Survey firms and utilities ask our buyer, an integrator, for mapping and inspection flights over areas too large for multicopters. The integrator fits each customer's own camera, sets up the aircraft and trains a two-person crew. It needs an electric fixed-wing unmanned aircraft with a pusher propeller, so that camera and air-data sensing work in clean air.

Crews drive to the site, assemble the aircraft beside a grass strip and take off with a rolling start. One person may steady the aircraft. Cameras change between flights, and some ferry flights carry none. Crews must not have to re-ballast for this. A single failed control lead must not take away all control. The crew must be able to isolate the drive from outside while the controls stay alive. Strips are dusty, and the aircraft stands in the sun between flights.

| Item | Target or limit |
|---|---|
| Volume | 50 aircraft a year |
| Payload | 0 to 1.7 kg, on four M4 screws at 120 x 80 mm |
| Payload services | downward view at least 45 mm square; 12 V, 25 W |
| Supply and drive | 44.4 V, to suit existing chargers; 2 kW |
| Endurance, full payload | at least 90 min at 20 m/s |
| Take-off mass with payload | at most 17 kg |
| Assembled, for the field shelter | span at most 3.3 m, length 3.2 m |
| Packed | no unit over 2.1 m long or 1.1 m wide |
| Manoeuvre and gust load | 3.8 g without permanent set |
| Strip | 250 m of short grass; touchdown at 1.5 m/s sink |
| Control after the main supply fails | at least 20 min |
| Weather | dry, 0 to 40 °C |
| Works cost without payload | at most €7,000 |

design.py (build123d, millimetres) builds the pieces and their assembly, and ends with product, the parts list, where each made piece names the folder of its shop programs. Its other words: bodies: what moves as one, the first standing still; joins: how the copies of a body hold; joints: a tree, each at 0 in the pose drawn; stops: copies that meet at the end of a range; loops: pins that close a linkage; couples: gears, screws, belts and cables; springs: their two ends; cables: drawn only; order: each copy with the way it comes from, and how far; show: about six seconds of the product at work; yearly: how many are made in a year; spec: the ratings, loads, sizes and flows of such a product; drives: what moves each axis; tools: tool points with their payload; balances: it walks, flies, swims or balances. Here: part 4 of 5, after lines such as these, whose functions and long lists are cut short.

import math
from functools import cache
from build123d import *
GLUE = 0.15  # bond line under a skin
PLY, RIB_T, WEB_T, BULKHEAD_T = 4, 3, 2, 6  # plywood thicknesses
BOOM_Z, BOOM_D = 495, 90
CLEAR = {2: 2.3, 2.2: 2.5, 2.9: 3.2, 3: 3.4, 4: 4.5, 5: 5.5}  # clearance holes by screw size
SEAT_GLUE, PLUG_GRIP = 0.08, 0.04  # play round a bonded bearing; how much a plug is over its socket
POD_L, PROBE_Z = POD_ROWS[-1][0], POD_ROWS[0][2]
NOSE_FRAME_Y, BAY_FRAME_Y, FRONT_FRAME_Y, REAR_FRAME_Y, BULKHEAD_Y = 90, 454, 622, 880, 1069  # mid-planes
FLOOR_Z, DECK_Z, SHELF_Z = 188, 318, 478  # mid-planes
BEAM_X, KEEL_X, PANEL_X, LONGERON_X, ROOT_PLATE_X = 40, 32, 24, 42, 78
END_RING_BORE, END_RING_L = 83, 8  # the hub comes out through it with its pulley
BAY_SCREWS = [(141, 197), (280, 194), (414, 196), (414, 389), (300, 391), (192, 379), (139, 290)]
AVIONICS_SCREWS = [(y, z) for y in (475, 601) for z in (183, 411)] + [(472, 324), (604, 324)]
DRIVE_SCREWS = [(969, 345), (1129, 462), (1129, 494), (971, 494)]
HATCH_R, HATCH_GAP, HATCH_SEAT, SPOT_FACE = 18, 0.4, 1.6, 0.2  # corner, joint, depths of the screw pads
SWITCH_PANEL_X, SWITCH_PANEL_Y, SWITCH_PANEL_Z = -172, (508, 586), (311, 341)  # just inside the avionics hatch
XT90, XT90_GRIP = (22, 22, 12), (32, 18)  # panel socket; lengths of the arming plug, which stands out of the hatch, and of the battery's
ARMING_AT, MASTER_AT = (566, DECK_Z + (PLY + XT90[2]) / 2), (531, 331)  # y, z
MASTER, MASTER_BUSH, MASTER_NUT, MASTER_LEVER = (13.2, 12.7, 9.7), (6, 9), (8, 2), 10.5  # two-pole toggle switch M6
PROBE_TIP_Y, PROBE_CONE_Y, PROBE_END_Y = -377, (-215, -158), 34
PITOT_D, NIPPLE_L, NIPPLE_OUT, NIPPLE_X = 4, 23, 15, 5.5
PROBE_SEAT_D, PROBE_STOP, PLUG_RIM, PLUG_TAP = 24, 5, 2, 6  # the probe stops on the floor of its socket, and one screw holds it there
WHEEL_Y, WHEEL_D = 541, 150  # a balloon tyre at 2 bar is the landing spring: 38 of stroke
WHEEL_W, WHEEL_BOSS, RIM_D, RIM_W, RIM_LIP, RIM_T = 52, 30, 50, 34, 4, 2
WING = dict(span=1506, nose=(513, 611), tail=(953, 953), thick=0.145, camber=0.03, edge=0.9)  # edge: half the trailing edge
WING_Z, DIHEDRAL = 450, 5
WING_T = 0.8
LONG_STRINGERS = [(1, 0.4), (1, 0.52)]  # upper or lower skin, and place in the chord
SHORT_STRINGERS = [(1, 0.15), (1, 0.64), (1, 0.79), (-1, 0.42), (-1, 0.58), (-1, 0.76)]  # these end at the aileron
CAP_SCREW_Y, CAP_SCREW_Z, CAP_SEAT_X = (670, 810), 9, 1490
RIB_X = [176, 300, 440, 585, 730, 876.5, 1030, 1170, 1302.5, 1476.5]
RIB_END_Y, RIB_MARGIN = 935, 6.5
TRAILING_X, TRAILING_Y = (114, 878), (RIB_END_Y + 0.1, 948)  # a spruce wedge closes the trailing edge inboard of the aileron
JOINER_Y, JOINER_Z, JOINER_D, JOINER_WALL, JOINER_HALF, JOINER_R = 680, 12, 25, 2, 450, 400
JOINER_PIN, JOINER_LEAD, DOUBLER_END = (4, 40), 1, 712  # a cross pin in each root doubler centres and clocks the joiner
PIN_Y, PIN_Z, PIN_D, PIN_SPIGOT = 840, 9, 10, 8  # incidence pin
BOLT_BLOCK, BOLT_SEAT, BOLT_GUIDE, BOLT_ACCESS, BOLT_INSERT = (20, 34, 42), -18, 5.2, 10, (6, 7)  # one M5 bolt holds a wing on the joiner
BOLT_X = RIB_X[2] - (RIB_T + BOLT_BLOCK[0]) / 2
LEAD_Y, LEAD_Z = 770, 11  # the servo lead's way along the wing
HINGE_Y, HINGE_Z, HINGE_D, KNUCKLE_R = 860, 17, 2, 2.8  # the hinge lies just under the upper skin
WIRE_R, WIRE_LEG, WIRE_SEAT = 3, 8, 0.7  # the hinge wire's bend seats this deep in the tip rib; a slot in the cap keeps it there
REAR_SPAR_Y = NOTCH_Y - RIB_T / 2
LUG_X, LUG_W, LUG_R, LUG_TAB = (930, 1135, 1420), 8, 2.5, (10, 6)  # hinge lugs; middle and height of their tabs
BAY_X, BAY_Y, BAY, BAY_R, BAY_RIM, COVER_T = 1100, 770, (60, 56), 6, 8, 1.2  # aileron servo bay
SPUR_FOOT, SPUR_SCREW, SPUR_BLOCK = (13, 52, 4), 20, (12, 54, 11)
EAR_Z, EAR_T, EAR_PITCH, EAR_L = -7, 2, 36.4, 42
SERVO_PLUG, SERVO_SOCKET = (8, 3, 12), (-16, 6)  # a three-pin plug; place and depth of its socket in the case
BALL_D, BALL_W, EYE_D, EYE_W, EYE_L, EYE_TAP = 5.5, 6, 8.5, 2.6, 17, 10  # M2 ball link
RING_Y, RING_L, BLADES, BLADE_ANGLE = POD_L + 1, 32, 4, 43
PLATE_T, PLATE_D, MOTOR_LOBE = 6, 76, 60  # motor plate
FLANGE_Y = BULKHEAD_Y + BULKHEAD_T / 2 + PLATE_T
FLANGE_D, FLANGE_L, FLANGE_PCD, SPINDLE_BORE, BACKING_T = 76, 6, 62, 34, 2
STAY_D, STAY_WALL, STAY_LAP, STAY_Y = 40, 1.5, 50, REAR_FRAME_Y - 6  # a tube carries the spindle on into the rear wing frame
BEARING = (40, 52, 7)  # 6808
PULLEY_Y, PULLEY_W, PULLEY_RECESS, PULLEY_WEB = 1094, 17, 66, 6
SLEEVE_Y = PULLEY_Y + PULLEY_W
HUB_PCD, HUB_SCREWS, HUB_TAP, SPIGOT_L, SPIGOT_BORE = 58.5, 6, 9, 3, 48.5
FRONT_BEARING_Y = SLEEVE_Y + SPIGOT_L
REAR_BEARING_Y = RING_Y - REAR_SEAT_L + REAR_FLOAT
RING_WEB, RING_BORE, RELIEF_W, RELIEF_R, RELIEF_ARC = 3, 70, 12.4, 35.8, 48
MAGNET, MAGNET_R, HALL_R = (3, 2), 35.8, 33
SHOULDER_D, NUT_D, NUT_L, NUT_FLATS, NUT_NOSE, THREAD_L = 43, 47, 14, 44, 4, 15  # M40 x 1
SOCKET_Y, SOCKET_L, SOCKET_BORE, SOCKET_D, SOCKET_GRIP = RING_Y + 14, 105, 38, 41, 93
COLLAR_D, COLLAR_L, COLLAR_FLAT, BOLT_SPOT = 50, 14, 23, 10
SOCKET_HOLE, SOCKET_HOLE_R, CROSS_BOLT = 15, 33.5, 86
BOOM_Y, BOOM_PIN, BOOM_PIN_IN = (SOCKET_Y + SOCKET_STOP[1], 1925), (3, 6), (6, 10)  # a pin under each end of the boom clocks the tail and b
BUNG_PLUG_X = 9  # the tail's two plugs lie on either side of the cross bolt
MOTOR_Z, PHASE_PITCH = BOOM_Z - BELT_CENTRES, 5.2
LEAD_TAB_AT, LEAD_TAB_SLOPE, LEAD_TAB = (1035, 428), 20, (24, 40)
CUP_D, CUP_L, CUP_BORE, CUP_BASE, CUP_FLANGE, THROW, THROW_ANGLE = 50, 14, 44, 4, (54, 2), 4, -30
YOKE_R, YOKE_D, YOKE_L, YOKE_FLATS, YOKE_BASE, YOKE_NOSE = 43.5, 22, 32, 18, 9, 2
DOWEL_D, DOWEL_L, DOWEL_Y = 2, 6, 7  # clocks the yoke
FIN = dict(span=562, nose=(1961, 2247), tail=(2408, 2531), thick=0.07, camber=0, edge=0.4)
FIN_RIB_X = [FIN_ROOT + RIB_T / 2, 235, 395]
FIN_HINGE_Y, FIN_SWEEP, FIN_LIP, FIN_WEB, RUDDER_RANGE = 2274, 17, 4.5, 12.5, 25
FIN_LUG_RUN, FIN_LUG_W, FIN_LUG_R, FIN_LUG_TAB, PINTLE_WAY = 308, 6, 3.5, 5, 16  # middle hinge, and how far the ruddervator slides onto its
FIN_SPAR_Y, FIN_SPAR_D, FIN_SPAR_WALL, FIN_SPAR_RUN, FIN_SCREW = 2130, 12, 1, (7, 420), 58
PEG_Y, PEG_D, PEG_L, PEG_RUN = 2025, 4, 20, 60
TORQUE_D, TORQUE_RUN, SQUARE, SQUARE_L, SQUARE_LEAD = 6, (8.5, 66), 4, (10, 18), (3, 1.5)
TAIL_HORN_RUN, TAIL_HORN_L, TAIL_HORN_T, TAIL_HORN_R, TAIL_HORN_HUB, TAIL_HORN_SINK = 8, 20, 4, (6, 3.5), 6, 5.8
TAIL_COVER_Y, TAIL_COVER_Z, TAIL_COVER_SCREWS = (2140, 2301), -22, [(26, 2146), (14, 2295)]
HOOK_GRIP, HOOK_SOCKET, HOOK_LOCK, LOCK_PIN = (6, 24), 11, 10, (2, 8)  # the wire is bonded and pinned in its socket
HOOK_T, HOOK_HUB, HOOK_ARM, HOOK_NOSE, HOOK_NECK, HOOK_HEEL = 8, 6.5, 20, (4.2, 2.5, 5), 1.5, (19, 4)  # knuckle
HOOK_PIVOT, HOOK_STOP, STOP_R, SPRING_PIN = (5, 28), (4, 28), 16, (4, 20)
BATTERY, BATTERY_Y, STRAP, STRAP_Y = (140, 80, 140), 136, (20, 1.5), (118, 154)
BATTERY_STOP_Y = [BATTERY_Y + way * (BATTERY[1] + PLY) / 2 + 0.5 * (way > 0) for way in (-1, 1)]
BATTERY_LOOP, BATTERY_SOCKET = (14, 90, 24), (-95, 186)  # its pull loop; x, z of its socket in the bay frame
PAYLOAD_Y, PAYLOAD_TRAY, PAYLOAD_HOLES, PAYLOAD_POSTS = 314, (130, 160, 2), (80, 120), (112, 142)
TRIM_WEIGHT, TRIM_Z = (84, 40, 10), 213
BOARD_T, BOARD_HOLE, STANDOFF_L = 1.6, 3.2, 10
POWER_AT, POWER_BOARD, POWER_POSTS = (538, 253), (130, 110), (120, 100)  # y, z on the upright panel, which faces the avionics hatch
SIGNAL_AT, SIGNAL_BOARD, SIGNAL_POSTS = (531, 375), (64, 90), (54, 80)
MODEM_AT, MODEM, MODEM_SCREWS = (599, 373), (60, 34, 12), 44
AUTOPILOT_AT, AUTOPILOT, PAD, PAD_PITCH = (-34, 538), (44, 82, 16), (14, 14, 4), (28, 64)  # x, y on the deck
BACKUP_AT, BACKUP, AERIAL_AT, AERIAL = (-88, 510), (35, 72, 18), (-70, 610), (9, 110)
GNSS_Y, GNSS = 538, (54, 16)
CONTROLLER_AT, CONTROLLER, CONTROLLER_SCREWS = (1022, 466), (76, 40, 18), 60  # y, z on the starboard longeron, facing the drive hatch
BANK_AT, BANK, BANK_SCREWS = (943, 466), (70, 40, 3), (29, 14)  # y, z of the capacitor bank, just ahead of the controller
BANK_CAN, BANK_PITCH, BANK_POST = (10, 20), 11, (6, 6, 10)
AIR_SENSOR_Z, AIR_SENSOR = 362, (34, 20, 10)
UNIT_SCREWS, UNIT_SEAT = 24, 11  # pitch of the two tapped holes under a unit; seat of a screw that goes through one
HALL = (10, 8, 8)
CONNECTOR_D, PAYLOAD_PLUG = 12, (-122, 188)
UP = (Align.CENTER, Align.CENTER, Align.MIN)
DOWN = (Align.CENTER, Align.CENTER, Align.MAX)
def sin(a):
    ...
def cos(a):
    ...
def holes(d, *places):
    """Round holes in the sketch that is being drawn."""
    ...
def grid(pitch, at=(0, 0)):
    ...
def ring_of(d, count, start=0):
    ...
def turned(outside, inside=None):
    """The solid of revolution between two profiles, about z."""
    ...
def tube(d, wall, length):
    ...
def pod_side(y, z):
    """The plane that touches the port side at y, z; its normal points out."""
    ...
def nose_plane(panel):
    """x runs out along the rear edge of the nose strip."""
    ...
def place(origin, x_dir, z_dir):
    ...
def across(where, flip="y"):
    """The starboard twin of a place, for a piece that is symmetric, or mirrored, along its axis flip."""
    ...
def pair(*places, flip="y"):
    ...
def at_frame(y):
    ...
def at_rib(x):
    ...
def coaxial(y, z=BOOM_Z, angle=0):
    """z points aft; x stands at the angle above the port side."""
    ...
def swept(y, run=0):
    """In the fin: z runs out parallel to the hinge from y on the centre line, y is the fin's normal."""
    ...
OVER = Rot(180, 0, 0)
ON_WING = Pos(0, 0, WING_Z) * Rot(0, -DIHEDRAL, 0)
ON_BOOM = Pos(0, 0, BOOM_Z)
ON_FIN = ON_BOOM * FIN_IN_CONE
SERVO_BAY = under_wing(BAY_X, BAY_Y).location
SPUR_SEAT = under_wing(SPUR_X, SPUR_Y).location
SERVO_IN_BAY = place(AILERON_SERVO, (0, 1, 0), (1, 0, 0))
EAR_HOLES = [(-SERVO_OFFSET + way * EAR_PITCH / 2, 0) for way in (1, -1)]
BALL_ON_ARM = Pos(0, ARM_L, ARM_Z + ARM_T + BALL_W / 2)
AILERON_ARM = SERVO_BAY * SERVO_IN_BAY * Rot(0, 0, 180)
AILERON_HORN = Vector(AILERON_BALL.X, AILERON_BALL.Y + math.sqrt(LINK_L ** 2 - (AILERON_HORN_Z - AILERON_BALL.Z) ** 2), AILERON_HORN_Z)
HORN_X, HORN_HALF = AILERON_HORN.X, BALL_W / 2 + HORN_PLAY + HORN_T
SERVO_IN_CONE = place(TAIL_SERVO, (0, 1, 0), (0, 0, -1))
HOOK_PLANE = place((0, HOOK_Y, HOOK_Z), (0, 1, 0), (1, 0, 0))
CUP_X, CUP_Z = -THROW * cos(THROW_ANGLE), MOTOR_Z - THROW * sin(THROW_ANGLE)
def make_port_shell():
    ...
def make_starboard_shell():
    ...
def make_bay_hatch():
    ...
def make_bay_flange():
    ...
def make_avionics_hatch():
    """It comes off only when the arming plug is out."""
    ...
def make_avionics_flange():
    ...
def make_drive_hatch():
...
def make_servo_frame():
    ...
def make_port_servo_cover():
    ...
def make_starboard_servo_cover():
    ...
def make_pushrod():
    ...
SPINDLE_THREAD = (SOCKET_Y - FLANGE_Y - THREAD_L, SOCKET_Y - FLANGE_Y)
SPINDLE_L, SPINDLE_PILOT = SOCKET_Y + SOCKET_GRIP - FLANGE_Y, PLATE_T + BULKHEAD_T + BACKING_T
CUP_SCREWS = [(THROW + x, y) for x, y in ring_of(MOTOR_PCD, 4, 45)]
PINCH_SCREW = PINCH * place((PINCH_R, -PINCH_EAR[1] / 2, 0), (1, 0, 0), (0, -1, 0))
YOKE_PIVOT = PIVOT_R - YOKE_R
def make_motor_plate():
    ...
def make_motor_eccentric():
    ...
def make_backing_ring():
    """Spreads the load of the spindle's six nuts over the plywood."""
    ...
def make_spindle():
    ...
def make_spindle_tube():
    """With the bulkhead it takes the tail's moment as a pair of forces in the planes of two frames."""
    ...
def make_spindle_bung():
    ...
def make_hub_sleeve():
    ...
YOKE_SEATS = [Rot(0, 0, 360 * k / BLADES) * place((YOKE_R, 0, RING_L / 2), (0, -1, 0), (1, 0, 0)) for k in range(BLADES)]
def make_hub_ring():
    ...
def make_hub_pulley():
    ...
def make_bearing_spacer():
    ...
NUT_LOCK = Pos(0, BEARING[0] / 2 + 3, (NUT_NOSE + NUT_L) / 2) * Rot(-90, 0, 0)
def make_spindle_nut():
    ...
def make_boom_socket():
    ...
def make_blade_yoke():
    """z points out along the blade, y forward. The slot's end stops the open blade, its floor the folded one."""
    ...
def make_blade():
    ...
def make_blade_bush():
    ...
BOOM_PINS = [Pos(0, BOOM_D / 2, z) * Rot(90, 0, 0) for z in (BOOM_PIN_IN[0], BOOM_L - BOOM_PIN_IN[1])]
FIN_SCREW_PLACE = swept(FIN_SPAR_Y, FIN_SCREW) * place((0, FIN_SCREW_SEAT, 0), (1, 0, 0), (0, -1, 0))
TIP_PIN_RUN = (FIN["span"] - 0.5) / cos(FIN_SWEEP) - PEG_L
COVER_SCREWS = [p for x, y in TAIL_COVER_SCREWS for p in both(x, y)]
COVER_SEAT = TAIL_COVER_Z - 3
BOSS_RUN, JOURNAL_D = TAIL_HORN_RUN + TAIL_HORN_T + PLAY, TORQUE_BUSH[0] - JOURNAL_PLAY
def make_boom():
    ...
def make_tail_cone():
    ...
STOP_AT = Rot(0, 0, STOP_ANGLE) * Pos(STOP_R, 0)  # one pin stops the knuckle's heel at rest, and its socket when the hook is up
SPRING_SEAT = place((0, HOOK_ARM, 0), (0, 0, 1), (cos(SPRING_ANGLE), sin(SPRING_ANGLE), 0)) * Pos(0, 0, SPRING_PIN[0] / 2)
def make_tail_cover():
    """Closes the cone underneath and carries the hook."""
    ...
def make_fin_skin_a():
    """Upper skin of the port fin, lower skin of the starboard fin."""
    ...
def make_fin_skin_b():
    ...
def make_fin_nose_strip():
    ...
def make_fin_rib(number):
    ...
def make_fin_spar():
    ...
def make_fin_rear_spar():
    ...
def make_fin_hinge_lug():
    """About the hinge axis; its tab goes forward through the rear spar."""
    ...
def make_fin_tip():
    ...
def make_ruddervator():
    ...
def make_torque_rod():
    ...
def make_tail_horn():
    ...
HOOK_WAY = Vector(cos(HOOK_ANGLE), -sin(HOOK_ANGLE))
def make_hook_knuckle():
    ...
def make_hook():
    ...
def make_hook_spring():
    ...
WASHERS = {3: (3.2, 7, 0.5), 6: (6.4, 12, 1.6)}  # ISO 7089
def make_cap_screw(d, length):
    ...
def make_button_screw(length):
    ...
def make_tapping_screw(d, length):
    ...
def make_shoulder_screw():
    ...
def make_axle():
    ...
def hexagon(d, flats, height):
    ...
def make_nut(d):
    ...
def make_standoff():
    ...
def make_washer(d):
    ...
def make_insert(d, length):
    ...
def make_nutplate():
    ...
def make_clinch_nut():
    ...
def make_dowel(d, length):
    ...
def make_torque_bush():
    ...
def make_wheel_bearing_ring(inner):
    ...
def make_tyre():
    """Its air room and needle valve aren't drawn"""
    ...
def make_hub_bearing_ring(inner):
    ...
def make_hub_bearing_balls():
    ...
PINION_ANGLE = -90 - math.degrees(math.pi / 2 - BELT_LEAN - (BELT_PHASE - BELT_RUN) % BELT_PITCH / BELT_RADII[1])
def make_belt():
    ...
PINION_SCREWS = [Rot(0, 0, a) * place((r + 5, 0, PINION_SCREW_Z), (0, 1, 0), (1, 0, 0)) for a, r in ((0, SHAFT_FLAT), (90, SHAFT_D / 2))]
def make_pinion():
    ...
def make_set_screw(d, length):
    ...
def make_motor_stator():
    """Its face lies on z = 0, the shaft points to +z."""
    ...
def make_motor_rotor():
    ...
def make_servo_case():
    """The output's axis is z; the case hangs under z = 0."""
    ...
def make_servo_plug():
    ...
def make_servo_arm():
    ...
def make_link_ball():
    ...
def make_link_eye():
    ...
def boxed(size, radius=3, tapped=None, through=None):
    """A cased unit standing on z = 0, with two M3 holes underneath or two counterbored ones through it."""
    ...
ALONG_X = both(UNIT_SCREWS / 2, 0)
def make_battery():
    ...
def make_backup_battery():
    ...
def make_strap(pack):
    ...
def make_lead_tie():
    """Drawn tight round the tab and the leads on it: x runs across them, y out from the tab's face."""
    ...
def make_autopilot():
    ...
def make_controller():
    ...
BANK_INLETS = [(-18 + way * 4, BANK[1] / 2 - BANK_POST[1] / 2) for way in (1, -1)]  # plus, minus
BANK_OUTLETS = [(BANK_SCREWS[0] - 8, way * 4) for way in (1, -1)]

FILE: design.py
def make_capacitor_bank():
    with BuildPart() as bank:
        add(boxed(BANK))
        with Locations(*BANK_HOLES):
            Hole(CLEAR[3] / 2)
        with Locations((-8, 0, BANK[2] / 2)):
            with GridLocations(BANK_PITCH, BANK_PITCH, 4, 2):
                Cylinder(BANK_CAN[0] / 2, BANK_CAN[1] + BANK[2] / 2, align=UP)
        with Locations(*BANK_INLETS, *BANK_OUTLETS):
            Box(*BANK_POST, align=UP)  # solder posts
    return bank.part


def make_modem():
    return boxed(MODEM, through=MODEM_SCREWS)


def make_receiver():
    return boxed((GNSS[0], GNSS[0], GNSS[1]), GNSS[0] / 2 - 2, ALONG_X)


def make_air_sensor():
    with BuildPart() as unit:
        add(boxed(AIR_SENSOR, tapped=ALONG_X))
        with Locations(*(place((x, AIR_SENSOR[1] / 2, AIR_SENSOR[2] / 2), (1, 0, 0), (0, 1, 0)) for x in (0, -NIPPLE_X - 2))):
            add(tube(PITOT_D, 1, 8))
    return unit.part


def make_aerial():
    d, length = AERIAL
    return turned([(d + 3, 0), (d + 3, 14), (d, 18), (d - 3, length)], [(3, 0), (3, 6), (0, 6), (0, length)])


def make_hall_sensor():
    return boxed(HALL, 1)


def make_xt90_socket():
    with BuildPart() as socket:
        Box(*XT90, align=(Align.MIN, Align.CENTER, Align.CENTER))
        Box(24, XT90[1] - 3, XT90[2] - 3, mode=Mode.SUBTRACT)
    return socket.part


def make_xt90_plug(grip, finger_hole=0):
    with BuildPart() as plug:
        Box(24, XT90[1] - 3 + PLUG_GRIP, XT90[2] - 3 + PLUG_GRIP)
        with BuildSketch():
            RectangleRounded(grip, XT90[1], 1.5, align=(Align.MAX, Align.CENTER))
            if finger_hole:
                holes(finger_hole, (10 - grip, 0))
        extrude(amount=XT90[2] / 2, both=True)
    return plug.part


def make_master_switch():
    """Its case hangs under z = 0."""
    with BuildPart() as switch:
        Box(*MASTER, align=DOWN)
        add(tube(MASTER_BUSH[0], 1.5, MASTER_BUSH[1]))
    return switch.part


def make_master_switch_lever():
    top = MASTER_BUSH[1] + MASTER_LEVER
    return turned([(2.9, 0), (2.9, MASTER_BUSH[1] - 2), (2, MASTER_BUSH[1]), (3, top - 1), (2, top)])


def make_master_switch_nut():
    return hexagon(MASTER_BUSH[0], *MASTER_NUT)


def make_loom_socket():
    return turned([(CONNECTOR_D, -12), (CONNECTOR_D, 0), (CONNECTOR_D + 4, 0), (CONNECTOR_D + 4, 2)], [(0, -12), (0, -6), (8, -6), (8, 2)])


def make_loom_plug():
    return turned([(8 + PLUG_GRIP, -6), (8 + PLUG_GRIP, 2), (CONNECTOR_D + 1, 2), (CONNECTOR_D + 1, 12), (7, 20)])


# ================================================================ where the copies stand; port copies come first
HERE = [Location()]
WINGS, MIRRORED = [ON_WING], [across(ON_WING, "x")]
WHEEL = at_rib(0) * Pos(WHEEL_Y, WHEEL_D / 2)
WHEEL_SIDES = [WHEEL, WHEEL * OVER]
SPINDLE = coaxial(FLANGE_Y)
CUP = Pos(CUP_X, 0, 0) * coaxial(FLANGE_Y - PLATE_T - CUP_FLANGE[1], CUP_Z, THROW_ANGLE)
MOTOR = CUP * Pos(THROW, 0) * Rot(0, 0, 180)
MOTOR_PLATE = at_frame(FLANGE_Y - PLATE_T / 2) * Pos(0, BOOM_Z)
BUNG = SPINDLE * Pos(0, 0, SPINDLE_L - PLY)
PINION = coaxial(PULLEY_Y, MOTOR_Z, PINION_ANGLE)
PULLEY, SLEEVE, RING = (coaxial(y, BOOM_Z, BLADE_ANGLE) for y in (PULLEY_Y, SLEEVE_Y, RING_Y))
HUB_BEARINGS = [coaxial(FRONT_BEARING_Y), coaxial(REAR_BEARING_Y)]
YOKES = [RING * seat for seat in YOKE_SEATS]
PIVOTS = [yoke * place((0, 0, YOKE_PIVOT), (0, 1, 0), (1, 0, 0)) for yoke in YOKES]
HOOK = ON_BOOM * HOOK_PLANE
HOOK_SPRING = HOOK * SPRING_SEAT
HATCH_SCREWS = {"Bay": BAY_SCREWS, "Avionics": AVIONICS_SCREWS, "Drive": DRIVE_SCREWS}
HATCH_SEATS = [across(pod_side(*s).location) for screws in HATCH_SCREWS.values() for s in screws]
AIR_SENSOR_SEAT = place((0, NOSE_FRAME_Y - PLY / 2, AIR_SENSOR_Z), (-1, 0, 0), (0, -1, 0))
TRIM_SEAT = at_frame(NOSE_FRAME_Y - PLY / 2) * Pos(0, TRIM_Z)
TRIM_HOLES = [TRIM_SEAT * Pos(*p, -PLY) * OVER for p in ALONG_X]
CONTROLLER_SEAT = place((-LONGERON_X - PLY / 2, *CONTROLLER_AT), (0, 1, 0), (-1, 0, 0))
LEAD_SEAT = place((-LONGERON_X - PLY / 2, *LEAD_TAB_AT), (0, -sin(LEAD_TAB_SLOPE), cos(LEAD_TAB_SLOPE)), (0, -cos(LEAD_TAB_SLOPE), -sin(LEAD_TAB_SLOPE)))
BANK_SEAT = place((-LONGERON_X - PLY / 2, *BANK_AT), (0, 1, 0), (-1, 0, 0))
BANK_BOLTS = [BANK_SEAT * Pos(*p) for p in BANK_HOLES]
POWER_SEAT, SIGNAL_SEAT, MODEM_SEAT = (place((PANEL_X - PLY / 2, *at), along, (-1, 0, 0))
                                       for at, along in ((POWER_AT, (0, -1, 0)), (SIGNAL_AT, (0, 0, 1)), (MODEM_AT, (0, 0, 1))))
AERIAL_SEAT, BACKUP_SEAT, GNSS_SEAT = Pos(*AERIAL_AT, DECK_TOP), Pos(*BACKUP_AT, DECK_TOP), Pos(0, GNSS_Y, SHELF_TOP)

MASTER_SEAT = place((SWITCH_PANEL_X + PLY / 2, *MASTER_AT), (0, 1, 0), (-1, 0, 0))
ARMING_SEAT = Pos(SWITCH_PANEL_X - PLY / 2, *ARMING_AT)
BATTERY_SEAT = Pos(BATTERY_SOCKET[0], BAY_FRAME_Y - XT90[0] / 2, BATTERY_SOCKET[1]) * Rot(0, 0, 90)
PAYLOAD_SEAT = Pos(0, PAYLOAD_Y, FLOOR_TOP + STANDOFF_L + PAYLOAD_TRAY[2] / 2)
POSTS = [seat * Pos(*p) for seat, pitch in ((Pos(0, PAYLOAD_Y, FLOOR_TOP), PAYLOAD_POSTS), (POWER_SEAT, POWER_POSTS), (SIGNAL_SEAT, SIGNAL_POSTS)) for p in grid(pitch)]
UNIT_HOLES = [seat * Pos(*p, -PLY) * OVER for seat, spots in ((AIR_SENSOR_SEAT, ALONG_X), (GNSS_SEAT, ALONG_X), (AERIAL_SEAT, [(0, 0)])) for p in spots]
UNIT_BOLTS = [seat * Pos(*p) for seat, pitch in ((CONTROLLER_SEAT, CONTROLLER_SCREWS), (MODEM_SEAT, MODEM_SCREWS)) for p in both(pitch / 2, 0)]
SOCKETS = [*pair(ON_WING * at_rib(CAP_START) * Pos(LEAD_Y, LEAD_Z) * OVER), *(BUNG * Pos(*p, PLY) for p in both(BUNG_PLUG_X, 0)),
           at_frame(BAY_FRAME_Y - PLY / 2) * Pos(*PAYLOAD_PLUG)]  # wings, tail, payload
WING_BOLT = ON_WING * Pos(BOLT_X, JOINER_Y, JOINER_Z)
HALL_SEAT = SPINDLE * Rot(0, 0, 30) * Pos(HALL_R, 0, FLANGE_L)

# The four control surfaces, their servos and links: port aileron, port ruddervator, starboard aileron, starboard ruddervator.
SURFACES = ["port aileron", "port ruddervator", "starboard aileron", "starboard ruddervator"]
HINGES = pair(ON_WING * at_rib(HORN_X) * Pos(HINGE_Y, HINGE_Z), ON_FIN * swept(FIN_HINGE_Y, TORQUE_RUN[1]))
SERVOS = pair(ON_WING * SERVO_BAY * SERVO_IN_BAY, ON_BOOM * SERVO_IN_CONE)
ARMS = pair(ON_WING * AILERON_ARM, ON_BOOM * SERVO_IN_CONE, flip="x")
SERVO_PLUGS = [servo * Pos(SERVO_SOCKET[0], 0, -SERVO_SOCKET[1]) for servo in SERVOS]
TAIL_HORN = ON_FIN * swept(FIN_HINGE_Y, TAIL_HORN_RUN + TAIL_HORN_T / 2) * Rot(0, 0, -90)
ARM_BALLS = [arm * BALL_ON_ARM for arm in ARMS]
HORN_BALLS = pair(ON_WING * place(AILERON_HORN, (0, 1, 0), (1, 0, 0)), TAIL_HORN * Pos(TAIL_HORN_L, 0, -(TAIL_HORN_T + BALL_W) / 2) * OVER)
LINKS = list(zip(ARM_BALLS, HORN_BALLS))


def eye(ball, other):
    """A link's eye on its ball, pointing to the other ball."""
    along, up = (other.position - ball.position).normalized(), Plane(ball).z_dir
    return place(ball.position, along, up - along * up.dot(along))


EYES = [eye(a, b) for a, b in LINKS] + [eye(b, a) for a, b in LINKS]


def on_wings(*places, flip="y"):
    return pair(*(ON_WING * p for p in places), flip=flip)


def on_fins(*places, flip="y"):
    return pair(*(ON_FIN * p for p in places), flip=flip)


AT = {
    # pod
    **dict.fromkeys(["Port shell", "Starboard shell", "Nose block"], HERE),
    "Air duct": [DUCT_PLANE.location],
    "Starboard air duct": [across(DUCT_PLANE.location, "x")],
    **{f"{name} {part}": HERE for name in HATCH_SCREWS for part in ("hatch", "flange")},
    **{f"{name} strip {k}": HERE for name in ("Back", "Belly") for k in (1, 2, 3)},
    "Camera pane": [PANE_PLANE.location],
    "Hatch insert": [seat * Pos(0, 0, -HATCH_SEAT) for seat in HATCH_SEATS],
    "Hatch screw": [seat * Pos(0, 0, -SPOT_FACE) for seat in HATCH_SEATS],
    "Nose frame": [at_frame(NOSE_FRAME_Y)],
    "Bay frame": [at_frame(BAY_FRAME_Y)],
    "Front wing frame": [at_frame(FRONT_FRAME_Y)],
    "Rear wing frame": [at_frame(REAR_FRAME_Y)],
    "Rear bulkhead": [at_frame(BULKHEAD_Y)],
    "End ring": [coaxial(POD_L - END_RING_L)],
    "Floor beam": pair(at_rib(BEAM_X), flip="z"),
    "Wheel box side": pair(at_rib(KEEL_X), flip="z"),
    "Longeron": pair(at_rib(LONGERON_X), flip="z"),
    "Root plate": on_wings(at_rib(ROOT_PLATE_X), flip="z"),
    "Root doubler": on_wings(at_rib(ROOT_PLATE_X - PLY), flip="z"),
    "Battery tray": [Pos(0, 0, FLOOR_Z)],
    "Battery stop": [at_frame(y) * Pos(0, FLOOR_TOP) for y in BATTERY_STOP_Y],
    "Power tray": [Pos(0, 0, FLOOR_Z)],
    "Avionics deck": [Pos(0, 0, DECK_Z)],
    "Avionics panel": [at_rib(PANEL_X)],
    "Switch panel": [at_rib(SWITCH_PANEL_X)],
    "Receiver shelf": [Pos(0, 0, SHELF_Z)],
    "Wing joiner": [Pos(0, JOINER_Y, WING_Z + JOINER_Z / cos(DIHEDRAL))],
    "Joiner pin": on_wings(Pos(ROOT_PLATE_X - PLY, JOINER_Y - JOINER_PIN[1] / 2, JOINER_Z) * Rot(-90, 0, 0)),
    # probe
    "Probe mouth": [coaxial(PROBE_TIP_Y, PROBE_Z)],
    "Probe tube": [coaxial(PITOT_Y, PROBE_Z)],
    "Probe cone": [coaxial(PROBE_CONE_Y[0], PROBE_Z)],
    "Probe stem": [coaxial(PROBE_CONE_Y[1], PROBE_Z)],
    "Probe plug": [coaxial(PROBE_END_Y, PROBE_Z)],
    "Pitot line": [coaxial(PITOT_Y, PROBE_Z)],
    "Static nipple": [coaxial(PITOT_Y + PITOT_L - NIPPLE_L, PROBE_Z) * Pos(NIPPLE_X, 0)],
    "Probe screw": [coaxial(PROBE_SEAT_Y + PROBE_STOP, PROBE_Z) * Pos(-NIPPLE_X, 0)],
    "Battery guard": [at_frame(NOSE_FRAME_Y - PLY / 2) * Pos(0, PROBE_Z)],
    # wheel
    **dict.fromkeys(["Wheel hub", "Tyre"], [WHEEL]),
    **dict.fromkeys(["Wheel bearing outer ring", "Wheel bearing inner ring"], [side * Pos(0, 0, DISTANCE_L / 2) for side in WHEEL_SIDES]),
    "Bearing tube": [WHEEL * Pos(0, 0, -DISTANCE_L / 2)],
    "Axle spacer": [side * Pos(0, 0, WHEEL_W / 2) for side in WHEEL_SIDES],
    "Axle bush": [side * Pos(0, 0, KEEL_X + PLY / 2) for side in WHEEL_SIDES],
    "Axle": [WHEEL * Pos(0, 0, BOX_HALF)],
    "Axle washer": [WHEEL_SIDES[1] * Pos(0, 0, BOX_HALF)],
    "Axle nut": [WHEEL_SIDES[1] * Pos(0, 0, BOX_HALF + WASHERS[6][2])],
    # equipment
    "Battery": [Pos(0, BATTERY_Y, FLOOR_TOP)],
    "Battery strap": [at_frame(y) * Pos(0, FLOOR_TOP + (BATTERY[2] - PLY) / 2) for y in STRAP_Y],
    **dict.fromkeys(["Battery socket", "Battery plug"], [BATTERY_SEAT]),
    "Trim weight": [TRIM_SEAT],
    "Trim washer": TRIM_HOLES,
    "Trim screw": [hole * Pos(0, 0, WASHERS[3][2]) for hole in TRIM_HOLES],
    "Backup battery": [BACKUP_SEAT],
    "Backup strap": [BACKUP_SEAT * at_frame(0) * Pos(0, (BACKUP[2] - PLY) / 2)],
    "Payload tray": [PAYLOAD_SEAT],
    "Payload nut": [PAYLOAD_SEAT * Pos(*p, -PAYLOAD_TRAY[2] / 2) * OVER for p in grid(PAYLOAD_HOLES)],
    "Power board": [POWER_SEAT * Pos(0, 0, STANDOFF_L)],
    "Signal board": [SIGNAL_SEAT * Pos(0, 0, STANDOFF_L)],
    "Standoff": POSTS,
    "Standoff screw": [post * Pos(0, 0, -PLY) * OVER for post in POSTS],
    "Board screw": [post * Pos(0, 0, STANDOFF_L + (PAYLOAD_TRAY[2] if k < 4 else BOARD_T)) for k, post in enumerate(POSTS)],
    "Damper pad": [Pos(*p, DECK_TOP + PAD[2] / 2) for p in grid(PAD_PITCH, AUTOPILOT_AT)],
    "Autopilot": [Pos(*AUTOPILOT_AT, DECK_TOP + PAD[2])],
    "Air data sensor": [AIR_SENSOR_SEAT],
    "Motor controller": [CONTROLLER_SEAT],
    "Lead tie": [LEAD_SEAT * Pos(0, 0, run) for run in TIE_RUNS],
    "Capacitor bank": [BANK_SEAT],
    "Bank screw": [bolt * Pos(0, 0, BANK[2]) for bolt in BANK_BOLTS],
    "Satellite receiver": [GNSS_SEAT],
    "Radio modem": [MODEM_SEAT],
    "Aerial": [AERIAL_SEAT],
    "Unit screw": UNIT_HOLES,
    "Unit bolt": [bolt * Pos(0, 0, UNIT_SEAT) for bolt in UNIT_BOLTS],
    "Unit nut plate": [bolt * Pos(0, 0, -PLY) * OVER for bolt in UNIT_BOLTS + BANK_BOLTS],
    **dict.fromkeys(["Arming socket", "Arming plug"], [ARMING_SEAT]),
    **dict.fromkeys(["Master switch", "Master switch lever"], [MASTER_SEAT]),
    "Master switch nut": [MASTER_SEAT * Pos(0, 0, PLY)],
    "Loom socket": SOCKETS,
    "Loom plug": SOCKETS[:4],
    # propeller drive
    "Motor plate": [MOTOR_PLATE],
    "Pinch screw": [MOTOR_PLATE * PINCH_SCREW],
    "Motor eccentric": [CUP],
    "Spindle": [SPINDLE],
    "Spindle tube": [coaxial(STAY_Y)],
    "Spindle bung": [BUNG],
    "Spindle bolt": [SPINDLE * Pos(*p, FLANGE_L) for p in ring_of(FLANGE_PCD, 6)],
    "Backing ring": [SPINDLE * Pos(0, 0, -PLATE_T - BULKHEAD_T) * OVER],
    "Spindle bolt nut": [SPINDLE * Pos(*p, -PLATE_T - BULKHEAD_T - BACKING_T) * OVER for p in ring_of(FLANGE_PCD, 6)],
    "Motor stator": [MOTOR],
    "Motor rotor": [coaxial(MOTOR.position.Y, MOTOR_Z, PINION_ANGLE)],
    "Motor screw": [CUP * Pos(*p, CUP_BASE) for p in CUP_SCREWS],
    "Pinion": [PINION],
    "Set screw": [PINION * seat for seat in PINION_SCREWS],
    "Belt": [coaxial(PULLEY_Y + PULLEY_W / 2, BOOM_Z, -90)],
    "Hall sensor": [HALL_SEAT],
    "Hub pulley": [PULLEY],
    "Magnet": [PULLEY * Pos(*p) for p in ring_of(2 * MAGNET_R, 2, 90)],
    "Pulley screw": [PULLEY * Pos(*p, PULLEY_W - PULLEY_WEB) * OVER for p in ring_of(HUB_PCD, HUB_SCREWS)],
    "Hub sleeve": [SLEEVE],
    **dict.fromkeys(["Hub bearing outer ring", "Hub bearing inner ring", "Hub bearing balls"], HUB_BEARINGS),
    "Bearing spacer": [coaxial(FRONT_BEARING_Y + BEARING[2])],
    "Spindle nut": [coaxial(REAR_BEARING_Y + BEARING[2])],
    "Lock screw": [coaxial(REAR_BEARING_Y + BEARING[2]) * NUT_LOCK],
    "Hub ring": [RING],
    "Ring screw": [RING * Pos(*p, RING_WEB) for p in ring_of(HUB_PCD, HUB_SCREWS)],
    "Blade yoke": YOKES,
    "Yoke dowel": [yoke * Pos(0, DOWEL_Y, -DOWEL_L / 2) for yoke in YOKES],
    "Yoke screw": [yoke * Pos(0, 0, YOKE_BASE) for yoke in YOKES],
    "Blade": [yoke * Pos(0, 0, YOKE_PIVOT) for yoke in YOKES],
    "Blade bush": PIVOTS,
    "Blade bolt": [pivot * Pos(0, 0, YOKE_FLATS / 2) for pivot in PIVOTS],
    "Blade washer": [pivot * OVER * Pos(0, 0, YOKE_FLATS / 2) for pivot in PIVOTS],
    "Blade nut": [pivot * OVER * Pos(0, 0, YOKE_FLATS / 2 + WASHERS[3][2]) for pivot in PIVOTS],
    # wings
    **{f"Port {name}": WINGS for name in ("upper skin", "lower skin", "aileron", "tip cap")},
    **{f"Starboard {name}": MIRRORED for name in ("upper skin", "lower skin", "aileron", "tip cap")},
    "Port nose strip": [ON_WING * nose_plane(WING).location],
    "Starboard nose strip": [across(ON_WING * nose_plane(WING).location, "x")],
    "Trailing strip": on_wings(at_rib(sum(TRAILING_X) / 2) * Pos(RIB_END_Y, 0), flip="z"),
    **{f"Rib {k}": on_wings(at_rib(x), flip="z") for k, x in enumerate(RIB_X, 1)},
    "Spar web": on_wings(place((0, web_edges(0)[0], 0), (math.cos(WEB_LEAN), math.sin(WEB_LEAN), 0), (math.sin(WEB_LEAN), -math.cos(WEB_LEAN), 0)), flip="z"),
    "Spar cap": on_wings(*(cap_plane(CAP_START, side).location for side in (1, -1))),
    **{name: on_wings(*(stringer_plane(CAP_START, *row).location for row in rows)) for name, rows in (("Stringer", LONG_STRINGERS), ("Short stringer", SHORT_STRINGERS))},
    "Rear spar": on_wings(at_frame(REAR_SPAR_Y), flip="z"),
    "Joiner sleeve": on_wings(at_rib(CAP_START) * Pos(JOINER_Y, JOINER_Z), flip="x"),
    "Bolt block": pair(WING_BOLT),
    "Wing insert": pair(WING_BOLT * Pos(0, 0, BOLT_SEAT + BOLT_BLOCK[2])),
    "Wing bolt": pair(WING_BOLT * Pos(0, 0, BOLT_SEAT) * OVER),
    "Incidence pin": on_wings(at_rib(PIN_X) * Pos(PIN_Y, PIN_Z)),
    "Hinge lug": on_wings(*(at_rib(x) * Pos(HINGE_Y, HINGE_Z) for x in LUG_X), flip="z"),
    "Hinge wire": on_wings(at_rib(AILERON_RIBS[1] + RIB_T / 2 - WIRE_SEAT - WIRE_L) * Pos(HINGE_Y, HINGE_Z), flip="x"),
    "Nut plate": on_wings(*(at_rib(RIB_X[-1] - RIB_T / 2) * Pos(y, CAP_SCREW_Z) * OVER for y in CAP_SCREW_Y),
                          *(SERVO_BAY * Pos(*p, BAY_FLOOR + PLY) for p in SERVO_BAY_SCREWS)),
    "Tip cap screw": on_wings(*(at_rib(CAP_SEAT_X) * Pos(y, CAP_SCREW_Z) for y in CAP_SCREW_Y)),
    "Spur": on_wings(SPUR_SEAT, flip="x"),
    "Spur block": on_wings(SPUR_SEAT * Pos(0, 0, WING_T + GLUE), flip="x"),
    "Spur screw": on_wings(*(SPUR_SEAT * Pos(*p, -SPUR_FOOT[2] - 0.05) * OVER for p in SPUR_SCREWS)),
    "Servo frame": on_wings(SERVO_BAY * Pos(0, 0, BAY_FLOOR), flip="x"),
    "Port servo cover": [ON_WING * SERVO_BAY],
    "Starboard servo cover": [across(ON_WING * SERVO_BAY, "x")],
    "Servo cover screw": on_wings(*(SERVO_BAY * Pos(*p, BAY_FLOOR - COVER_T) * OVER for p in SERVO_BAY_SCREWS)),
    # servos and links
    "Servo": SERVOS,
    "Servo screw": [servo * Pos(*ear, EAR_Z + EAR_T) for servo in SERVOS for ear in EAR_HOLES],
    "Servo arm": ARMS,
    "Servo plug": SERVO_PLUGS,
    "Link ball": ARM_BALLS + HORN_BALLS,
    "Link eye": EYES,
    "Link nut": [end * Pos(EYE_L, 0, 0) * Rot(0, 90, 0) for end in EYES],
    "Pushrod": [Plane((a.position + b.position) / 2, z_dir=b.position - a.position).location for a, b in LINKS],
    "Ball screw": [ball * Pos(0, 0, BALL_W / 2) for ball in ARM_BALLS + HORN_BALLS[1::2]],
    "Horn screw": [ball * Pos(0, 0, HORN_HALF) for ball in HORN_BALLS[::2]],
    "Horn nut": [ball * OVER * Pos(0, 0, HORN_HALF) for ball in HORN_BALLS[::2]],
    # boom and tail
    "Boom socket": [coaxial(SOCKET_Y)],
    "Cross bolt": [coaxial(SOCKET_Y) * Pos(0, COLLAR_FLAT, CROSS_BOLT) * Rot(-90, 0, 0)],
    "Boom": [coaxial(BOOM_Y[0])],
    "Boom pin": [coaxial(BOOM_Y[0]) * seat for seat in BOOM_PINS],
    **dict.fromkeys(["Tail cone", "Tail cover"], [ON_BOOM]),
    "Tail insert": [ON_BOOM * Pos(x, y, TAIL_COVER_Z) * OVER for x, y in COVER_SCREWS],
    "Tail cover screw": [ON_BOOM * Pos(x, y, COVER_SEAT) * OVER for x, y in COVER_SCREWS],
    **dict.fromkeys(["Fin skin A", "Fin skin B", "Fin tip", "Ruddervator"], pair(ON_FIN, flip="z")),
    **{f"Fin rib {k}": on_fins(at_rib(x), flip="z") for k, x in enumerate(FIN_RIB_X, 1)},
    "Fin spar": on_fins(swept(FIN_SPAR_Y, FIN_SPAR_RUN[0])),
    "Fin rear spar": on_fins(swept(FIN_HINGE_Y) * place((-FIN_WEB, 0, 0), (0, 0, 1), (-1, 0, 0))),
    "Fin nose strip": on_fins(nose_plane(FIN).location, flip="z"),
    "Fin hinge lug": on_fins(swept(FIN_HINGE_Y, FIN_LUG_RUN)),
    "Pintle": on_fins(swept(FIN_HINGE_Y, FIN_LUG_RUN + FIN_LUG_W / 2) * OVER),
    "Fin peg": on_fins(swept(PEG_Y, PEG_RUN + 0.5)),
    "Fin screw": on_fins(FIN_SCREW_PLACE),
    "Tip pin": on_fins(swept(FIN_HINGE_Y, TIP_PIN_RUN)),
    "Torque rod": on_fins(swept(FIN_HINGE_Y, TORQUE_RUN[0])),
    "Torque bush": on_fins(swept(FIN_HINGE_Y, BOSS_RUN)),
    "Tail horn": pair(TAIL_HORN),
    **dict.fromkeys(["Hook knuckle", "Hook"], [HOOK]),
    "Hook pin": [HOOK * Pos(0, 0, -HOOK_PIVOT[1] / 2)],
    "Hook stop pin": [HOOK * STOP_AT * Pos(0, 0, -HOOK_STOP[1] / 2)],
    "Hook lock pin": [HOOK * Pos(HOOK_WAY * HOOK_LOCK) * Pos(0, 0, -LOCK_PIN[1] / 2)],
    "Hook seat pin": [HOOK * Pos(0, HOOK_ARM, -SPRING_PIN[1] / 2)],
    "Hook spring": [HOOK_SPRING],
}


def copies(piece, name):
    return [at * piece for at in AT[name]]


if __name__ == "__main__":
    assembly = Compound(children=[
        *copies(make_port_shell(), "Port shell"),  # Port shell
        *copies(make_starboard_shell(), "Starboard shell"),  # Starboard shell
        *copies(make_bay_hatch(), "Bay hatch"),  # Bay hatch
        *copies(make_bay_flange(), "Bay flange"),  # Bay flange
        *copies(make_avionics_hatch(), "Avionics hatch"),  # Avionics hatch
        *copies(make_avionics_flange(), "Avionics flange"),  # Avionics flange
        *copies(make_drive_hatch(), "Drive hatch"),  # Drive hatch
        *copies(make_drive_flange(), "Drive flange"),  # Drive flange
        *copies(make_air_duct(), "Air duct"),  # Air duct
        *copies(make_starboard_air_duct(), "Starboard air duct"),  # Starboard air duct
        *copies(make_nose_block(), "Nose block"),  # Nose block
        *copies(make_back_strip(1), "Back strip 1"),  # Back strip 1
        *copies(make_back_strip(2), "Back strip 2"),  # Back strip 2
        *copies(make_back_strip(3), "Back strip 3"),  # Back strip 3
        *copies(make_belly_strip(1), "Belly strip 1"),  # Belly strip 1
        *copies(make_belly_strip(2), "Belly strip 2"),  # Belly strip 2
        *copies(make_belly_strip(3), "Belly strip 3"),  # Belly strip 3
        *copies(make_camera_pane(), "Camera pane"),  # Camera pane
        *copies(make_insert(3, 4), "Hatch insert"),  # Hatch insert
        *copies(make_button_screw(6), "Hatch screw"),  # Hatch screw
        *copies(make_nose_frame(), "Nose frame"),  # Nose frame
        *copies(make_bay_frame(), "Bay frame"),  # Bay frame
        *copies(make_front_wing_frame(), "Front wing frame"),  # Front wing frame
        *copies(make_rear_wing_frame(), "Rear wing frame"),  # Rear wing frame
        *copies(make_rear_bulkhead(), "Rear bulkhead"),  # Rear bulkhead
        *copies(make_end_ring(), "End ring"),  # End ring
        *copies(make_floor_beam(), "Floor beam"),  # Floor beam
        *copies(make_wheel_box_side(), "Wheel box side"),  # Wheel box side
        *copies(make_longeron(), "Longeron"),  # Longeron
        *copies(make_root_plate(), "Root plate"),  # Root plate
        *copies(make_root_doubler(), "Root doubler"),  # Root doubler
        *copies(make_battery_tray(), "Battery tray"),  # Battery tray
        *copies(make_battery_stop(), "Battery stop"),  # Battery stop
        *copies(make_power_tray(), "Power tray"),  # Power tray
        *copies(make_avionics_deck(), "Avionics deck"),  # Avionics deck
        *copies(make_avionics_panel(), "Avionics panel"),  # Avionics panel
        *copies(make_switch_panel(), "Switch panel"),  # Switch panel
        *copies(make_receiver_shelf(), "Receiver shelf"),  # Receiver shelf
        *copies(make_wing_joiner(), "Wing joiner"),  # Wing joiner
        *copies(make_dowel(*JOINER_PIN), "Joiner pin"),  # Joiner pin

        *copies(make_probe_mouth(), "Probe mouth"),  # Probe mouth
        *copies(make_probe_tube(), "Probe tube"),  # Probe tube
        *copies(make_probe_cone(), "Probe cone"),  # Probe cone
        *copies(make_probe_stem(), "Probe stem"),  # Probe stem
        *copies(make_probe_plug(), "Probe plug"),  # Probe plug
        *copies(make_pitot_line(), "Pitot line"),  # Pitot line
        *copies(make_static_nipple(), "Static nipple"),  # Static nipple
        *copies(make_cap_screw(3, 10), "Probe screw"),  # Probe screw
        *copies(make_battery_guard(), "Battery guard"),  # Battery guard
        *copies(make_wheel_hub(), "Wheel hub"),  # Wheel hub
        *copies(make_tyre(), "Tyre"),  # Tyre
        *copies(make_axle(), "Axle"),  # Axle
        *copies(make_wheel_bearing_ring(False), "Wheel bearing outer ring"),  # Wheel bearing outer ring
        *copies(make_wheel_bearing_ring(True), "Wheel bearing inner ring"),  # Wheel bearing inner ring
        *copies(make_bearing_tube(), "Bearing tube"),  # Bearing tube
        *copies(make_axle_spacer(), "Axle spacer"),  # Axle spacer
        *copies(make_axle_bush(), "Axle bush"),  # Axle bush
        *copies(make_washer(6), "Axle washer"),  # Axle washer
        *copies(make_nut(6), "Axle nut"),  # Axle nut
        *copies(make_battery(), "Battery"),  # Battery
        *copies(make_strap(BATTERY), "Battery strap"),  # Battery strap
        *copies(make_xt90_socket(), "Battery socket"),  # Battery socket
        *copies(make_xt90_plug(XT90_GRIP[1]), "Battery plug"),  # Battery plug
        *copies(make_trim_weight(), "Trim weight"),  # Trim weight
        *copies(make_washer(3), "Trim washer"),  # Trim washer
        *copies(make_button_screw(10), "Trim screw"),  # Trim screw
        *copies(make_backup_battery(), "Backup battery"),  # Backup battery
        *copies(make_strap(BACKUP), "Backup strap"),  # Backup strap
        *copies(make_payload_tray(), "Payload tray"),  # Payload tray
        *copies(make_clinch_nut(), "Payload nut"),  # Payload nut
        *copies(make_power_board(), "Power board"),  # Power board
        *copies(make_signal_board(), "Signal board"),  # Signal board
        *copies(make_standoff(), "Standoff"),  # Standoff
        *copies(make_button_screw(8), "Standoff screw"),  # Standoff screw
        *copies(make_button_screw(6), "Board screw"),  # Board screw
        *copies(make_damper_pad(), "Damper pad"),  # Damper pad
        *copies(make_autopilot(), "Autopilot"),  # Autopilot
        *copies(make_air_sensor(), "Air data sensor"),  # Air data sensor
        *copies(make_controller(), "Motor controller"),  # Motor controller
        *copies(make_lead_tie(), "Lead tie"),  # Lead tie
        *copies(make_capacitor_bank(), "Capacitor bank"),  # Capacitor bank
        *copies(make_cap_screw(3, 12), "Bank screw"),  # Bank screw
        *copies(make_receiver(), "Satellite receiver"),  # Satellite receiver
        *copies(make_modem(), "Radio modem"),  # Radio modem
        *copies(make_aerial(), "Aerial"),  # Aerial
        *copies(make_button_screw(8), "Unit screw"),  # Unit screw
        *copies(make_cap_screw(3, 20), "Unit bolt"),  # Unit bolt
        *copies(make_nutplate(), "Unit nut plate"),  # Unit nut plate
        *copies(make_xt90_socket(), "Arming socket"),  # Arming socket
        *copies(make_xt90_plug(XT90_GRIP[0], 11), "Arming plug"),  # Arming plug
        *copies(make_master_switch(), "Master switch"),  # Master switch
        *copies(make_master_switch_lever(), "Master switch lever"),  # Master switch lever
        *copies(make_master_switch_nut(), "Master switch nut"),  # Master switch nut
        *copies(make_loom_socket(), "Loom socket"),  # Loom socket
        *copies(make_loom_plug(), "Loom plug"),  # Loom plug
        *copies(make_motor_plate(), "Motor plate"),  # Motor plate
        *copies(make_cap_screw(3, 20), "Pinch screw"),  # Pinch screw
        *copies(make_motor_eccentric(), "Motor eccentric"),  # Motor eccentric
        *copies(make_spindle(), "Spindle"),  # Spindle
        *copies(make_spindle_tube(), "Spindle tube"),  # Spindle tube
        *copies(make_spindle_bung(), "Spindle bung"),  # Spindle bung
        *copies(make_cap_screw(5, 30), "Spindle bolt"),  # Spindle bolt
        *copies(make_backing_ring(), "Backing ring"),  # Backing ring
        *copies(make_nut(5), "Spindle bolt nut"),  # Spindle bolt nut
        *copies(make_motor_stator(), "Motor stator"),  # Motor stator
        *copies(make_motor_rotor(), "Motor rotor"),  # Motor rotor
        *copies(make_cap_screw(4, 10), "Motor screw"),  # Motor screw
        *copies(make_pinion(), "Pinion"),  # Pinion
        *copies(make_set_screw(4, 5), "Set screw"),  # Set screw
        *copies(make_belt(), "Belt"),  # Belt
        *copies(make_hall_sensor(), "Hall sensor"),  # Hall sensor
        *copies(make_hub_pulley(), "Hub pulley"),  # Hub pulley
        *copies(make_dowel(*MAGNET), "Magnet"),  # Magnet
        *copies(make_cap_screw(3, 14), "Pulley screw"),  # Pulley screw
        *copies(make_hub_sleeve(), "Hub sleeve"),  # Hub sleeve
        *copies(make_hub_bearing_ring(False), "Hub bearing outer ring"),  # Hub bearing outer ring
        *copies(make_hub_bearing_ring(True), "Hub bearing inner ring"),  # Hub bearing inner ring
        *copies(make_hub_bearing_balls(), "Hub bearing balls"),  # Hub bearing balls
        *copies(make_bearing_spacer(), "Bearing spacer"),  # Bearing spacer
        *copies(make_spindle_nut(), "Spindle nut"),  # Spindle nut
        *copies(make_set_screw(3, 3), "Lock screw"),  # Lock screw
        *copies(make_hub_ring(), "Hub ring"),  # Hub ring
        *copies(make_cap_screw(3, 10), "Ring screw"),  # Ring screw
        *copies(make_blade_yoke(), "Blade yoke"),  # Blade yoke
        *copies(make_dowel(2, 6), "Yoke dowel"),  # Yoke dowel
        *copies(make_cap_screw(5, 20), "Yoke screw"),  # Yoke screw
        *copies(make_blade(), "Blade"),  # Blade
        *copies(make_blade_bush(), "Blade bush"),  # Blade bush
        *copies(make_shoulder_screw(), "Blade bolt"),  # Blade bolt
        *copies(make_washer(3), "Blade washer"),  # Blade washer
        *copies(make_nut(3), "Blade nut"),  # Blade nut
        *copies(make_port_upper_skin(), "Port upper skin"),  # Port upper skin
        *copies(make_port_lower_skin(), "Port lower skin"),  # Port lower skin
        *copies(make_port_aileron(), "Port aileron"),  # Port aileron
        *copies(make_port_tip_cap(), "Port tip cap"),  # Port tip cap
        *copies(make_starboard_upper_skin(), "Starboard upper skin"),  # Starboard upper skin
        *copies(make_starboard_lower_skin(), "Starboard lower skin"),  # Starboard lower skin
        *copies(make_starboard_aileron(), "Starboard aileron"),  # Starboard aileron
        *copies(make_starboard_tip_cap(), "Starboard tip cap"),  # Starboard tip cap
        *copies(make_port_nose_strip(), "Port nose strip"),  # Port nose strip
        *copies(make_starboard_nose_strip(), "Starboard nose strip"),  # Starboard nose strip
        *copies(make_trailing_strip(), "Trailing strip"),  # Trailing strip
        *copies(make_rib(1), "Rib 1"),  # Rib 1
        *copies(make_rib(2), "Rib 2"),  # Rib 2
        *copies(make_rib(3), "Rib 3"),  # Rib 3
        *copies(make_rib(4), "Rib 4"),  # Rib 4
        *copies(make_rib(5), "Rib 5"),  # Rib 5
        *copies(make_rib(6), "Rib 6"),  # Rib 6
        *copies(make_rib(7), "Rib 7"),  # Rib 7
        *copies(make_rib(8), "Rib 8"),  # Rib 8
        *copies(make_rib(9), "Rib 9"),  # Rib 9
        *copies(make_rib(10), "Rib 10"),  # Rib 10
        *copies(make_spar_web(), "Spar web"),  # Spar web
        *copies(make_spar_cap(), "Spar cap"),  # Spar cap
        *copies(make_stringer(CAP_L), "Stringer"),  # Stringer
        *copies(make_stringer(SHORT_STRINGER_L), "Short stringer"),  # Short stringer
        *copies(make_rear_spar(), "Rear spar"),  # Rear spar
        *copies(make_joiner_sleeve(), "Joiner sleeve"),  # Joiner sleeve
        *copies(make_bolt_block(), "Bolt block"),  # Bolt block
        *copies(make_insert(5, 7), "Wing insert"),  # Wing insert
        *copies(make_cap_screw(5, 45), "Wing bolt"),  # Wing bolt
        *copies(make_incidence_pin(), "Incidence pin"),  # Incidence pin
        *copies(make_hinge_lug(), "Hinge lug"),  # Hinge lug
        *copies(make_hinge_wire(), "Hinge wire"),  # Hinge wire
        *copies(make_nutplate(), "Nut plate"),  # Nut plate
        *copies(make_cap_screw(3, 20), "Tip cap screw"),  # Tip cap screw
        *copies(make_spur(), "Spur"),  # Spur
        *copies(make_spur_block(), "Spur block"),  # Spur block
        *copies(make_tapping_screw(2.9, 13), "Spur screw"),  # Spur screw
        *copies(make_servo_frame(), "Servo frame"),  # Servo frame
        *copies(make_port_servo_cover(), "Port servo cover"),  # Port servo cover
        *copies(make_starboard_servo_cover(), "Starboard servo cover"),  # Starboard servo cover
        *copies(make_button_screw(10), "Servo cover screw"),  # Servo cover screw
        *copies(make_servo_case(), "Servo"),  # Servo
        *copies(make_tapping_screw(2.2, 6.5), "Servo screw"),  # Servo screw
        *copies(make_servo_arm(), "Servo arm"),  # Servo arm
        *copies(make_servo_plug(), "Servo plug"),  # Servo plug
        *copies(make_link_ball(), "Link ball"),  # Link ball
        *copies(make_link_eye(), "Link eye"),  # Link eye
        *copies(make_nut(2), "Link nut"),  # Link nut
        *copies(make_pushrod(), "Pushrod"),  # Pushrod
        *copies(make_cap_screw(2, 10), "Ball screw"),  # Ball screw
        *copies(make_cap_screw(2, 14), "Horn screw"),  # Horn screw
        *copies(make_nut(2), "Horn nut"),  # Horn nut
        *copies(make_boom_socket(), "Boom socket"),  # Boom socket
        *copies(make_cap_screw(5, 50), "Cross bolt"),  # Cross bolt
        *copies(make_boom(), "Boom"),  # Boom
        *copies(make_dowel(*BOOM_PIN), "Boom pin"),  # Boom pin
        *copies(make_tail_cone(), "Tail cone"),  # Tail cone
        *copies(make_tail_cover(), "Tail cover"),  # Tail cover
        *copies(make_insert(3, 4), "Tail insert"),  # Tail insert
        *copies(make_button_screw(8), "Tail cover screw"),  # Tail cover screw
        *copies(make_fin_skin_a(), "Fin skin A"),  # Fin skin A
        *copies(make_fin_skin_b(), "Fin skin B"),  # Fin skin B
        *copies(make_fin_tip(), "Fin tip"),  # Fin tip
        *copies(make_ruddervator(), "Ruddervator"),  # Ruddervator
        *copies(make_fin_rib(1), "Fin rib 1"),  # Fin rib 1
        *copies(make_fin_rib(2), "Fin rib 2"),  # Fin rib 2
        *copies(make_fin_rib(3), "Fin rib 3"),  # Fin rib 3
        *copies(make_fin_spar(), "Fin spar"),  # Fin spar
        *copies(make_fin_rear_spar(), "Fin rear spar"),  # Fin rear spar
        *copies(make_fin_nose_strip(), "Fin nose strip"),  # Fin nose strip
        *copies(make_fin_hinge_lug(), "Fin hinge lug"),  # Fin hinge lug
        *copies(make_dowel(2, 20), "Pintle"),  # Pintle
        *copies(make_dowel(4, 20), "Fin peg"),  # Fin peg
        *copies(make_tapping_screw(2.9, 22), "Fin screw"),  # Fin screw
        *copies(make_dowel(2, 20), "Tip pin"),  # Tip pin
        *copies(make_torque_rod(), "Torque rod"),  # Torque rod
        *copies(make_torque_bush(), "Torque bush"),  # Torque bush
        *copies(make_tail_horn(), "Tail horn"),  # Tail horn
        *copies(make_hook_knuckle(), "Hook knuckle"),  # Hook knuckle
        *copies(make_hook(), "Hook"),  # Hook
        *copies(make_dowel(*HOOK_PIVOT), "Hook pin"),  # Hook pin
        *copies(make_dowel(*HOOK_STOP), "Hook stop pin"),  # Hook stop pin
        *copies(make_dowel(*LOCK_PIN), "Hook lock pin"),  # Hook lock pin
        *copies(make_dowel(*SPRING_PIN), "Hook seat pin"),  # Hook seat pin
        *copies(make_hook_spring(), "Hook spring"),  # Hook spring
    ])


# ================================================================ the product
TEAL = "#0b5672 gloss paint"
ALLOY = "aluminium 7075-T6"


def of(name, *numbers):
    """The copies of a piece, or those with these numbers."""
    return [f"{name}-{k}" for k in numbers or range(1, len(AT[name]) + 1)]


def side(s, *names):
    """The port (0) or starboard (1) copies of these pieces."""
    return [copy for name in names for copy in of(name)[s * len(AT[name]) // 2:(s + 1) * len(AT[name]) // 2]]


def each(*names):
    return [copy for name in names for copy in of(name)]


def where(copy):
    name, number = copy.rsplit("-", 1)
    return Plane(AT[name][int(number) - 1])


def xyz(v):
    return [round(c, 4) for c in Vector(v)]


def made(material, finish, *names, **more):
    return {name: {"folder": name.lower().replace(" ", "_"), "material": material, "finish": finish, **more} for name in names}


def bought(what, *names, **more):
    return {name: {"bought": what, **more} for name in names}


def thread(d, pitch, start, end, male=False):
    return {"male": male, "d": d, "pitch": pitch, "from": xyz(start), "to": xyz(end)}


def tapped(spots, depth=6):
    return [thread(3, 0.5, (*p, 0), (*p, depth)) for p in spots]


HANDED = ("Port", "Starboard")
RIBS, FIN_RIBS = [f"Rib {k}" for k in range(1, len(RIB_X) + 1)], [f"Fin rib {k}" for k in range(1, len(FIN_RIB_X) + 1)]
FRAMES = ["Nose frame", "Bay frame", "Front wing frame", "Rear wing frame", "Rear bulkhead"]
HUB_BEARING = "thin section bearing 40 x 52 x 7, radial, 3.4 kN"
MOTOR_UNIT = "brushless outrunner motor 4135, 380 KV, 44 V, 2 kW, shaft 8, with thermistor in the winding"
SERVO_UNIT = "digital wing servo 10 mm, metal gears, 7.4 V, 1 N m, with arm and socket"
BALL_LINK = "ball link M2, nylon eye with brass ball"
TOGGLE = "miniature two-pole toggle switch with a 6 mm bush and its nut, on-off, 3 A 28 V"
STRIPS = [f"{name} strip {k}" for name in ("Back", "Belly") for k in (1, 2, 3)]

PIECES = {
    **made("ABS", TEAL, "Port shell", "Starboard shell", "Fin skin A", "Fin skin B"),
    **made("plywood", TEAL, *(f"{hand} {layer} skin" for hand in HANDED for layer in ("upper", "lower"))),
    **made("ABS", "black plastic", "Port nose strip", "Starboard nose strip", "Fin nose strip"),
    **made("PA12", TEAL, "Bay hatch", "Avionics hatch", "Drive hatch", "Nose block", "Tail cone", "Tail cover", "Fin tip", "Ruddervator",
           *(f"{hand} {name}" for hand in HANDED for name in ("aileron", "servo cover"))),
    **made("PA12", "#8e2f1c paint", "Port tip cap", "Starboard tip cap"),
    **made("PA12", "black plastic", "Bay flange", "Avionics flange", "Drive flange", *STRIPS, "End ring", "Air duct", "Starboard air duct", "Wheel hub",
           "Spur", "Spur block", "Bolt block", "Hinge lug", "Fin hinge lug"),
    **made("plywood", "birch", *FRAMES, *RIBS, *FIN_RIBS, "Floor beam", "Wheel box side", "Longeron", "Root plate", "Root doubler", "Battery tray", "Battery stop",
           "Power tray", "Avionics panel", "Avionics deck", "Switch panel", "Receiver shelf", "Spar web", "Rear spar", "Fin rear spar", "Servo frame", "Spindle bung"),
    **made("spruce", "spruce", "Spar cap", "Stringer", "Short stringer", "Trailing strip"),
    **made("acrylic", "clear", "Camera pane"),
    **made("phenolic laminate", "#6b3d1e plastic", "Joiner sleeve"),
    **made("foam", "dark grey foam", "Damper pad"),
    **made("PA6-GF30", "black plastic", "Blade"),
    **made("phosphor bronze", "bronze", "Blade bush"),
    **made("aluminium 6061-T6", TEAL, "Boom", "Boom socket"),
    **made("aluminium 6061-T6", "aluminium", "Wing joiner", "Payload tray", "Axle spacer", "Axle bush", "Bearing tube", "Bearing spacer", "Spindle tube", "Motor eccentric",
           "Battery guard"),
    **made(ALLOY, "aluminium", "Incidence pin", "Motor plate", "Backing ring", "Hub pulley", "Hub sleeve", "Fin spar", "Tail horn", "Torque rod", "Blade yoke", "Hook knuckle"),
    **made(ALLOY, "aluminium", "Spindle", threads=[thread(BEARING[0], 1, (0, 0, SPINDLE_THREAD[0]), (0, 0, SPINDLE_THREAD[1]), True)]),
    **made(ALLOY, "aluminium", "Spindle nut", threads=[thread(BEARING[0], 1, (0, 0, NUT_NOSE), (0, 0, NUT_L)),
                                                       thread(3, 0.5, NUT_LOCK.position, (NUT_LOCK * Pos(0, 0, -3)).position)]),
    **made(ALLOY, "#9c5532 anodised", "Hub ring"),
    **made("stainless steel 304", "stainless steel", "Probe mouth", "Probe tube", "Probe cone", "Probe stem", "Probe plug", "Pitot line", "Static nipple",
           "Pushrod", "Hinge wire"),
    **made("spring steel", "blackened steel", "Hook"),
    **made("spring steel", "steel", "Hook spring"),
    **made("FR4", "green", "Power board", "Signal board"),
    **made("mild steel S235", "zinc steel", "Trim weight"),
    **bought("ISO7380 M3x6", "Hatch screw", "Board screw"),
    **bought("ISO7380 M3x8", "Tail cover screw", "Standoff screw", "Unit screw"),
    **bought("ISO7380 M3x10", "Servo cover screw", "Trim screw"),
    **bought("INSERT M3x4", "Hatch insert", "Tail insert"),
    **bought("INSERT M5x7", "Wing insert"),
    **bought("ISO4762 M2x10", "Ball screw"),
    **bought("ISO4762 M2x14", "Horn screw"),
    **bought("ISO4762 M3x10", "Ring screw", "Probe screw"),
    **bought("ISO4762 M3x12", "Bank screw"),
    **bought("ISO4762 M3x14", "Pulley screw"),
    **bought("ISO4762 M3x20", "Tip cap screw", "Unit bolt", "Pinch screw"),
    **bought("ISO4762 M4x10", "Motor screw"),
    **bought("ISO4762 M5x20", "Yoke screw"),
    **bought("ISO4762 M5x30", "Spindle bolt"),
    **bought("ISO4762 M5x45", "Wing bolt"),
    **bought("ISO4762 M5x50", "Cross bolt"),
    **bought("ISO4026 M3x3", "Lock screw"),
    **bought("ISO4026 M4x5", "Set screw"),
    **bought("TAPPING 2.2x6.5", "Servo screw"),
    **bought("TAPPING 2.9x13", "Spur screw"),
    **bought("TAPPING 2.9x22", "Fin screw"),
    **bought("ISO4032 M2", "Link nut", "Horn nut"),
    **bought("ISO10511 M3", "Blade nut"),
    **bought("ISO7040 M5", "Spindle bolt nut"),
    **bought("ISO7040 M6", "Axle nut"),
    **bought("CLINCH M4", "Payload nut"),
    **bought("ISO7089 M3", "Blade washer", "Trim washer"),
    **bought("ISO7089 M6", "Axle washer"),
    **bought("ISO2338 2x6", "Yoke dowel"),
    **bought("ISO2338 2x8", "Hook lock pin"),
    **bought("ISO2338 2x20", "Tip pin", "Pintle"),
    **bought("ISO2338 3x6", "Boom pin"),
    **bought("ISO2338 4x20", "Fin peg", "Hook seat pin"),
    **bought("ISO2338 4x28", "Hook stop pin"),
    **bought("ISO2338 4x40", "Joiner pin"),
    **bought("ISO2338 5x28", "Hook pin"),
    **bought("MAGNET 3x2", "Magnet"),
    **bought("plain bush 8 x 10 x 20, dry-running plastic", "Torque bush", material="PA66 with fibres and solid lubricant", finish="dark grey plastic", grams=0.85),
    **bought("BEARING 608", "Wheel bearing outer ring", "Wheel bearing inner ring"),
    **bought(HUB_BEARING, "Hub bearing outer ring", material="bearing steel", finish="ground steel", grams=15.1),
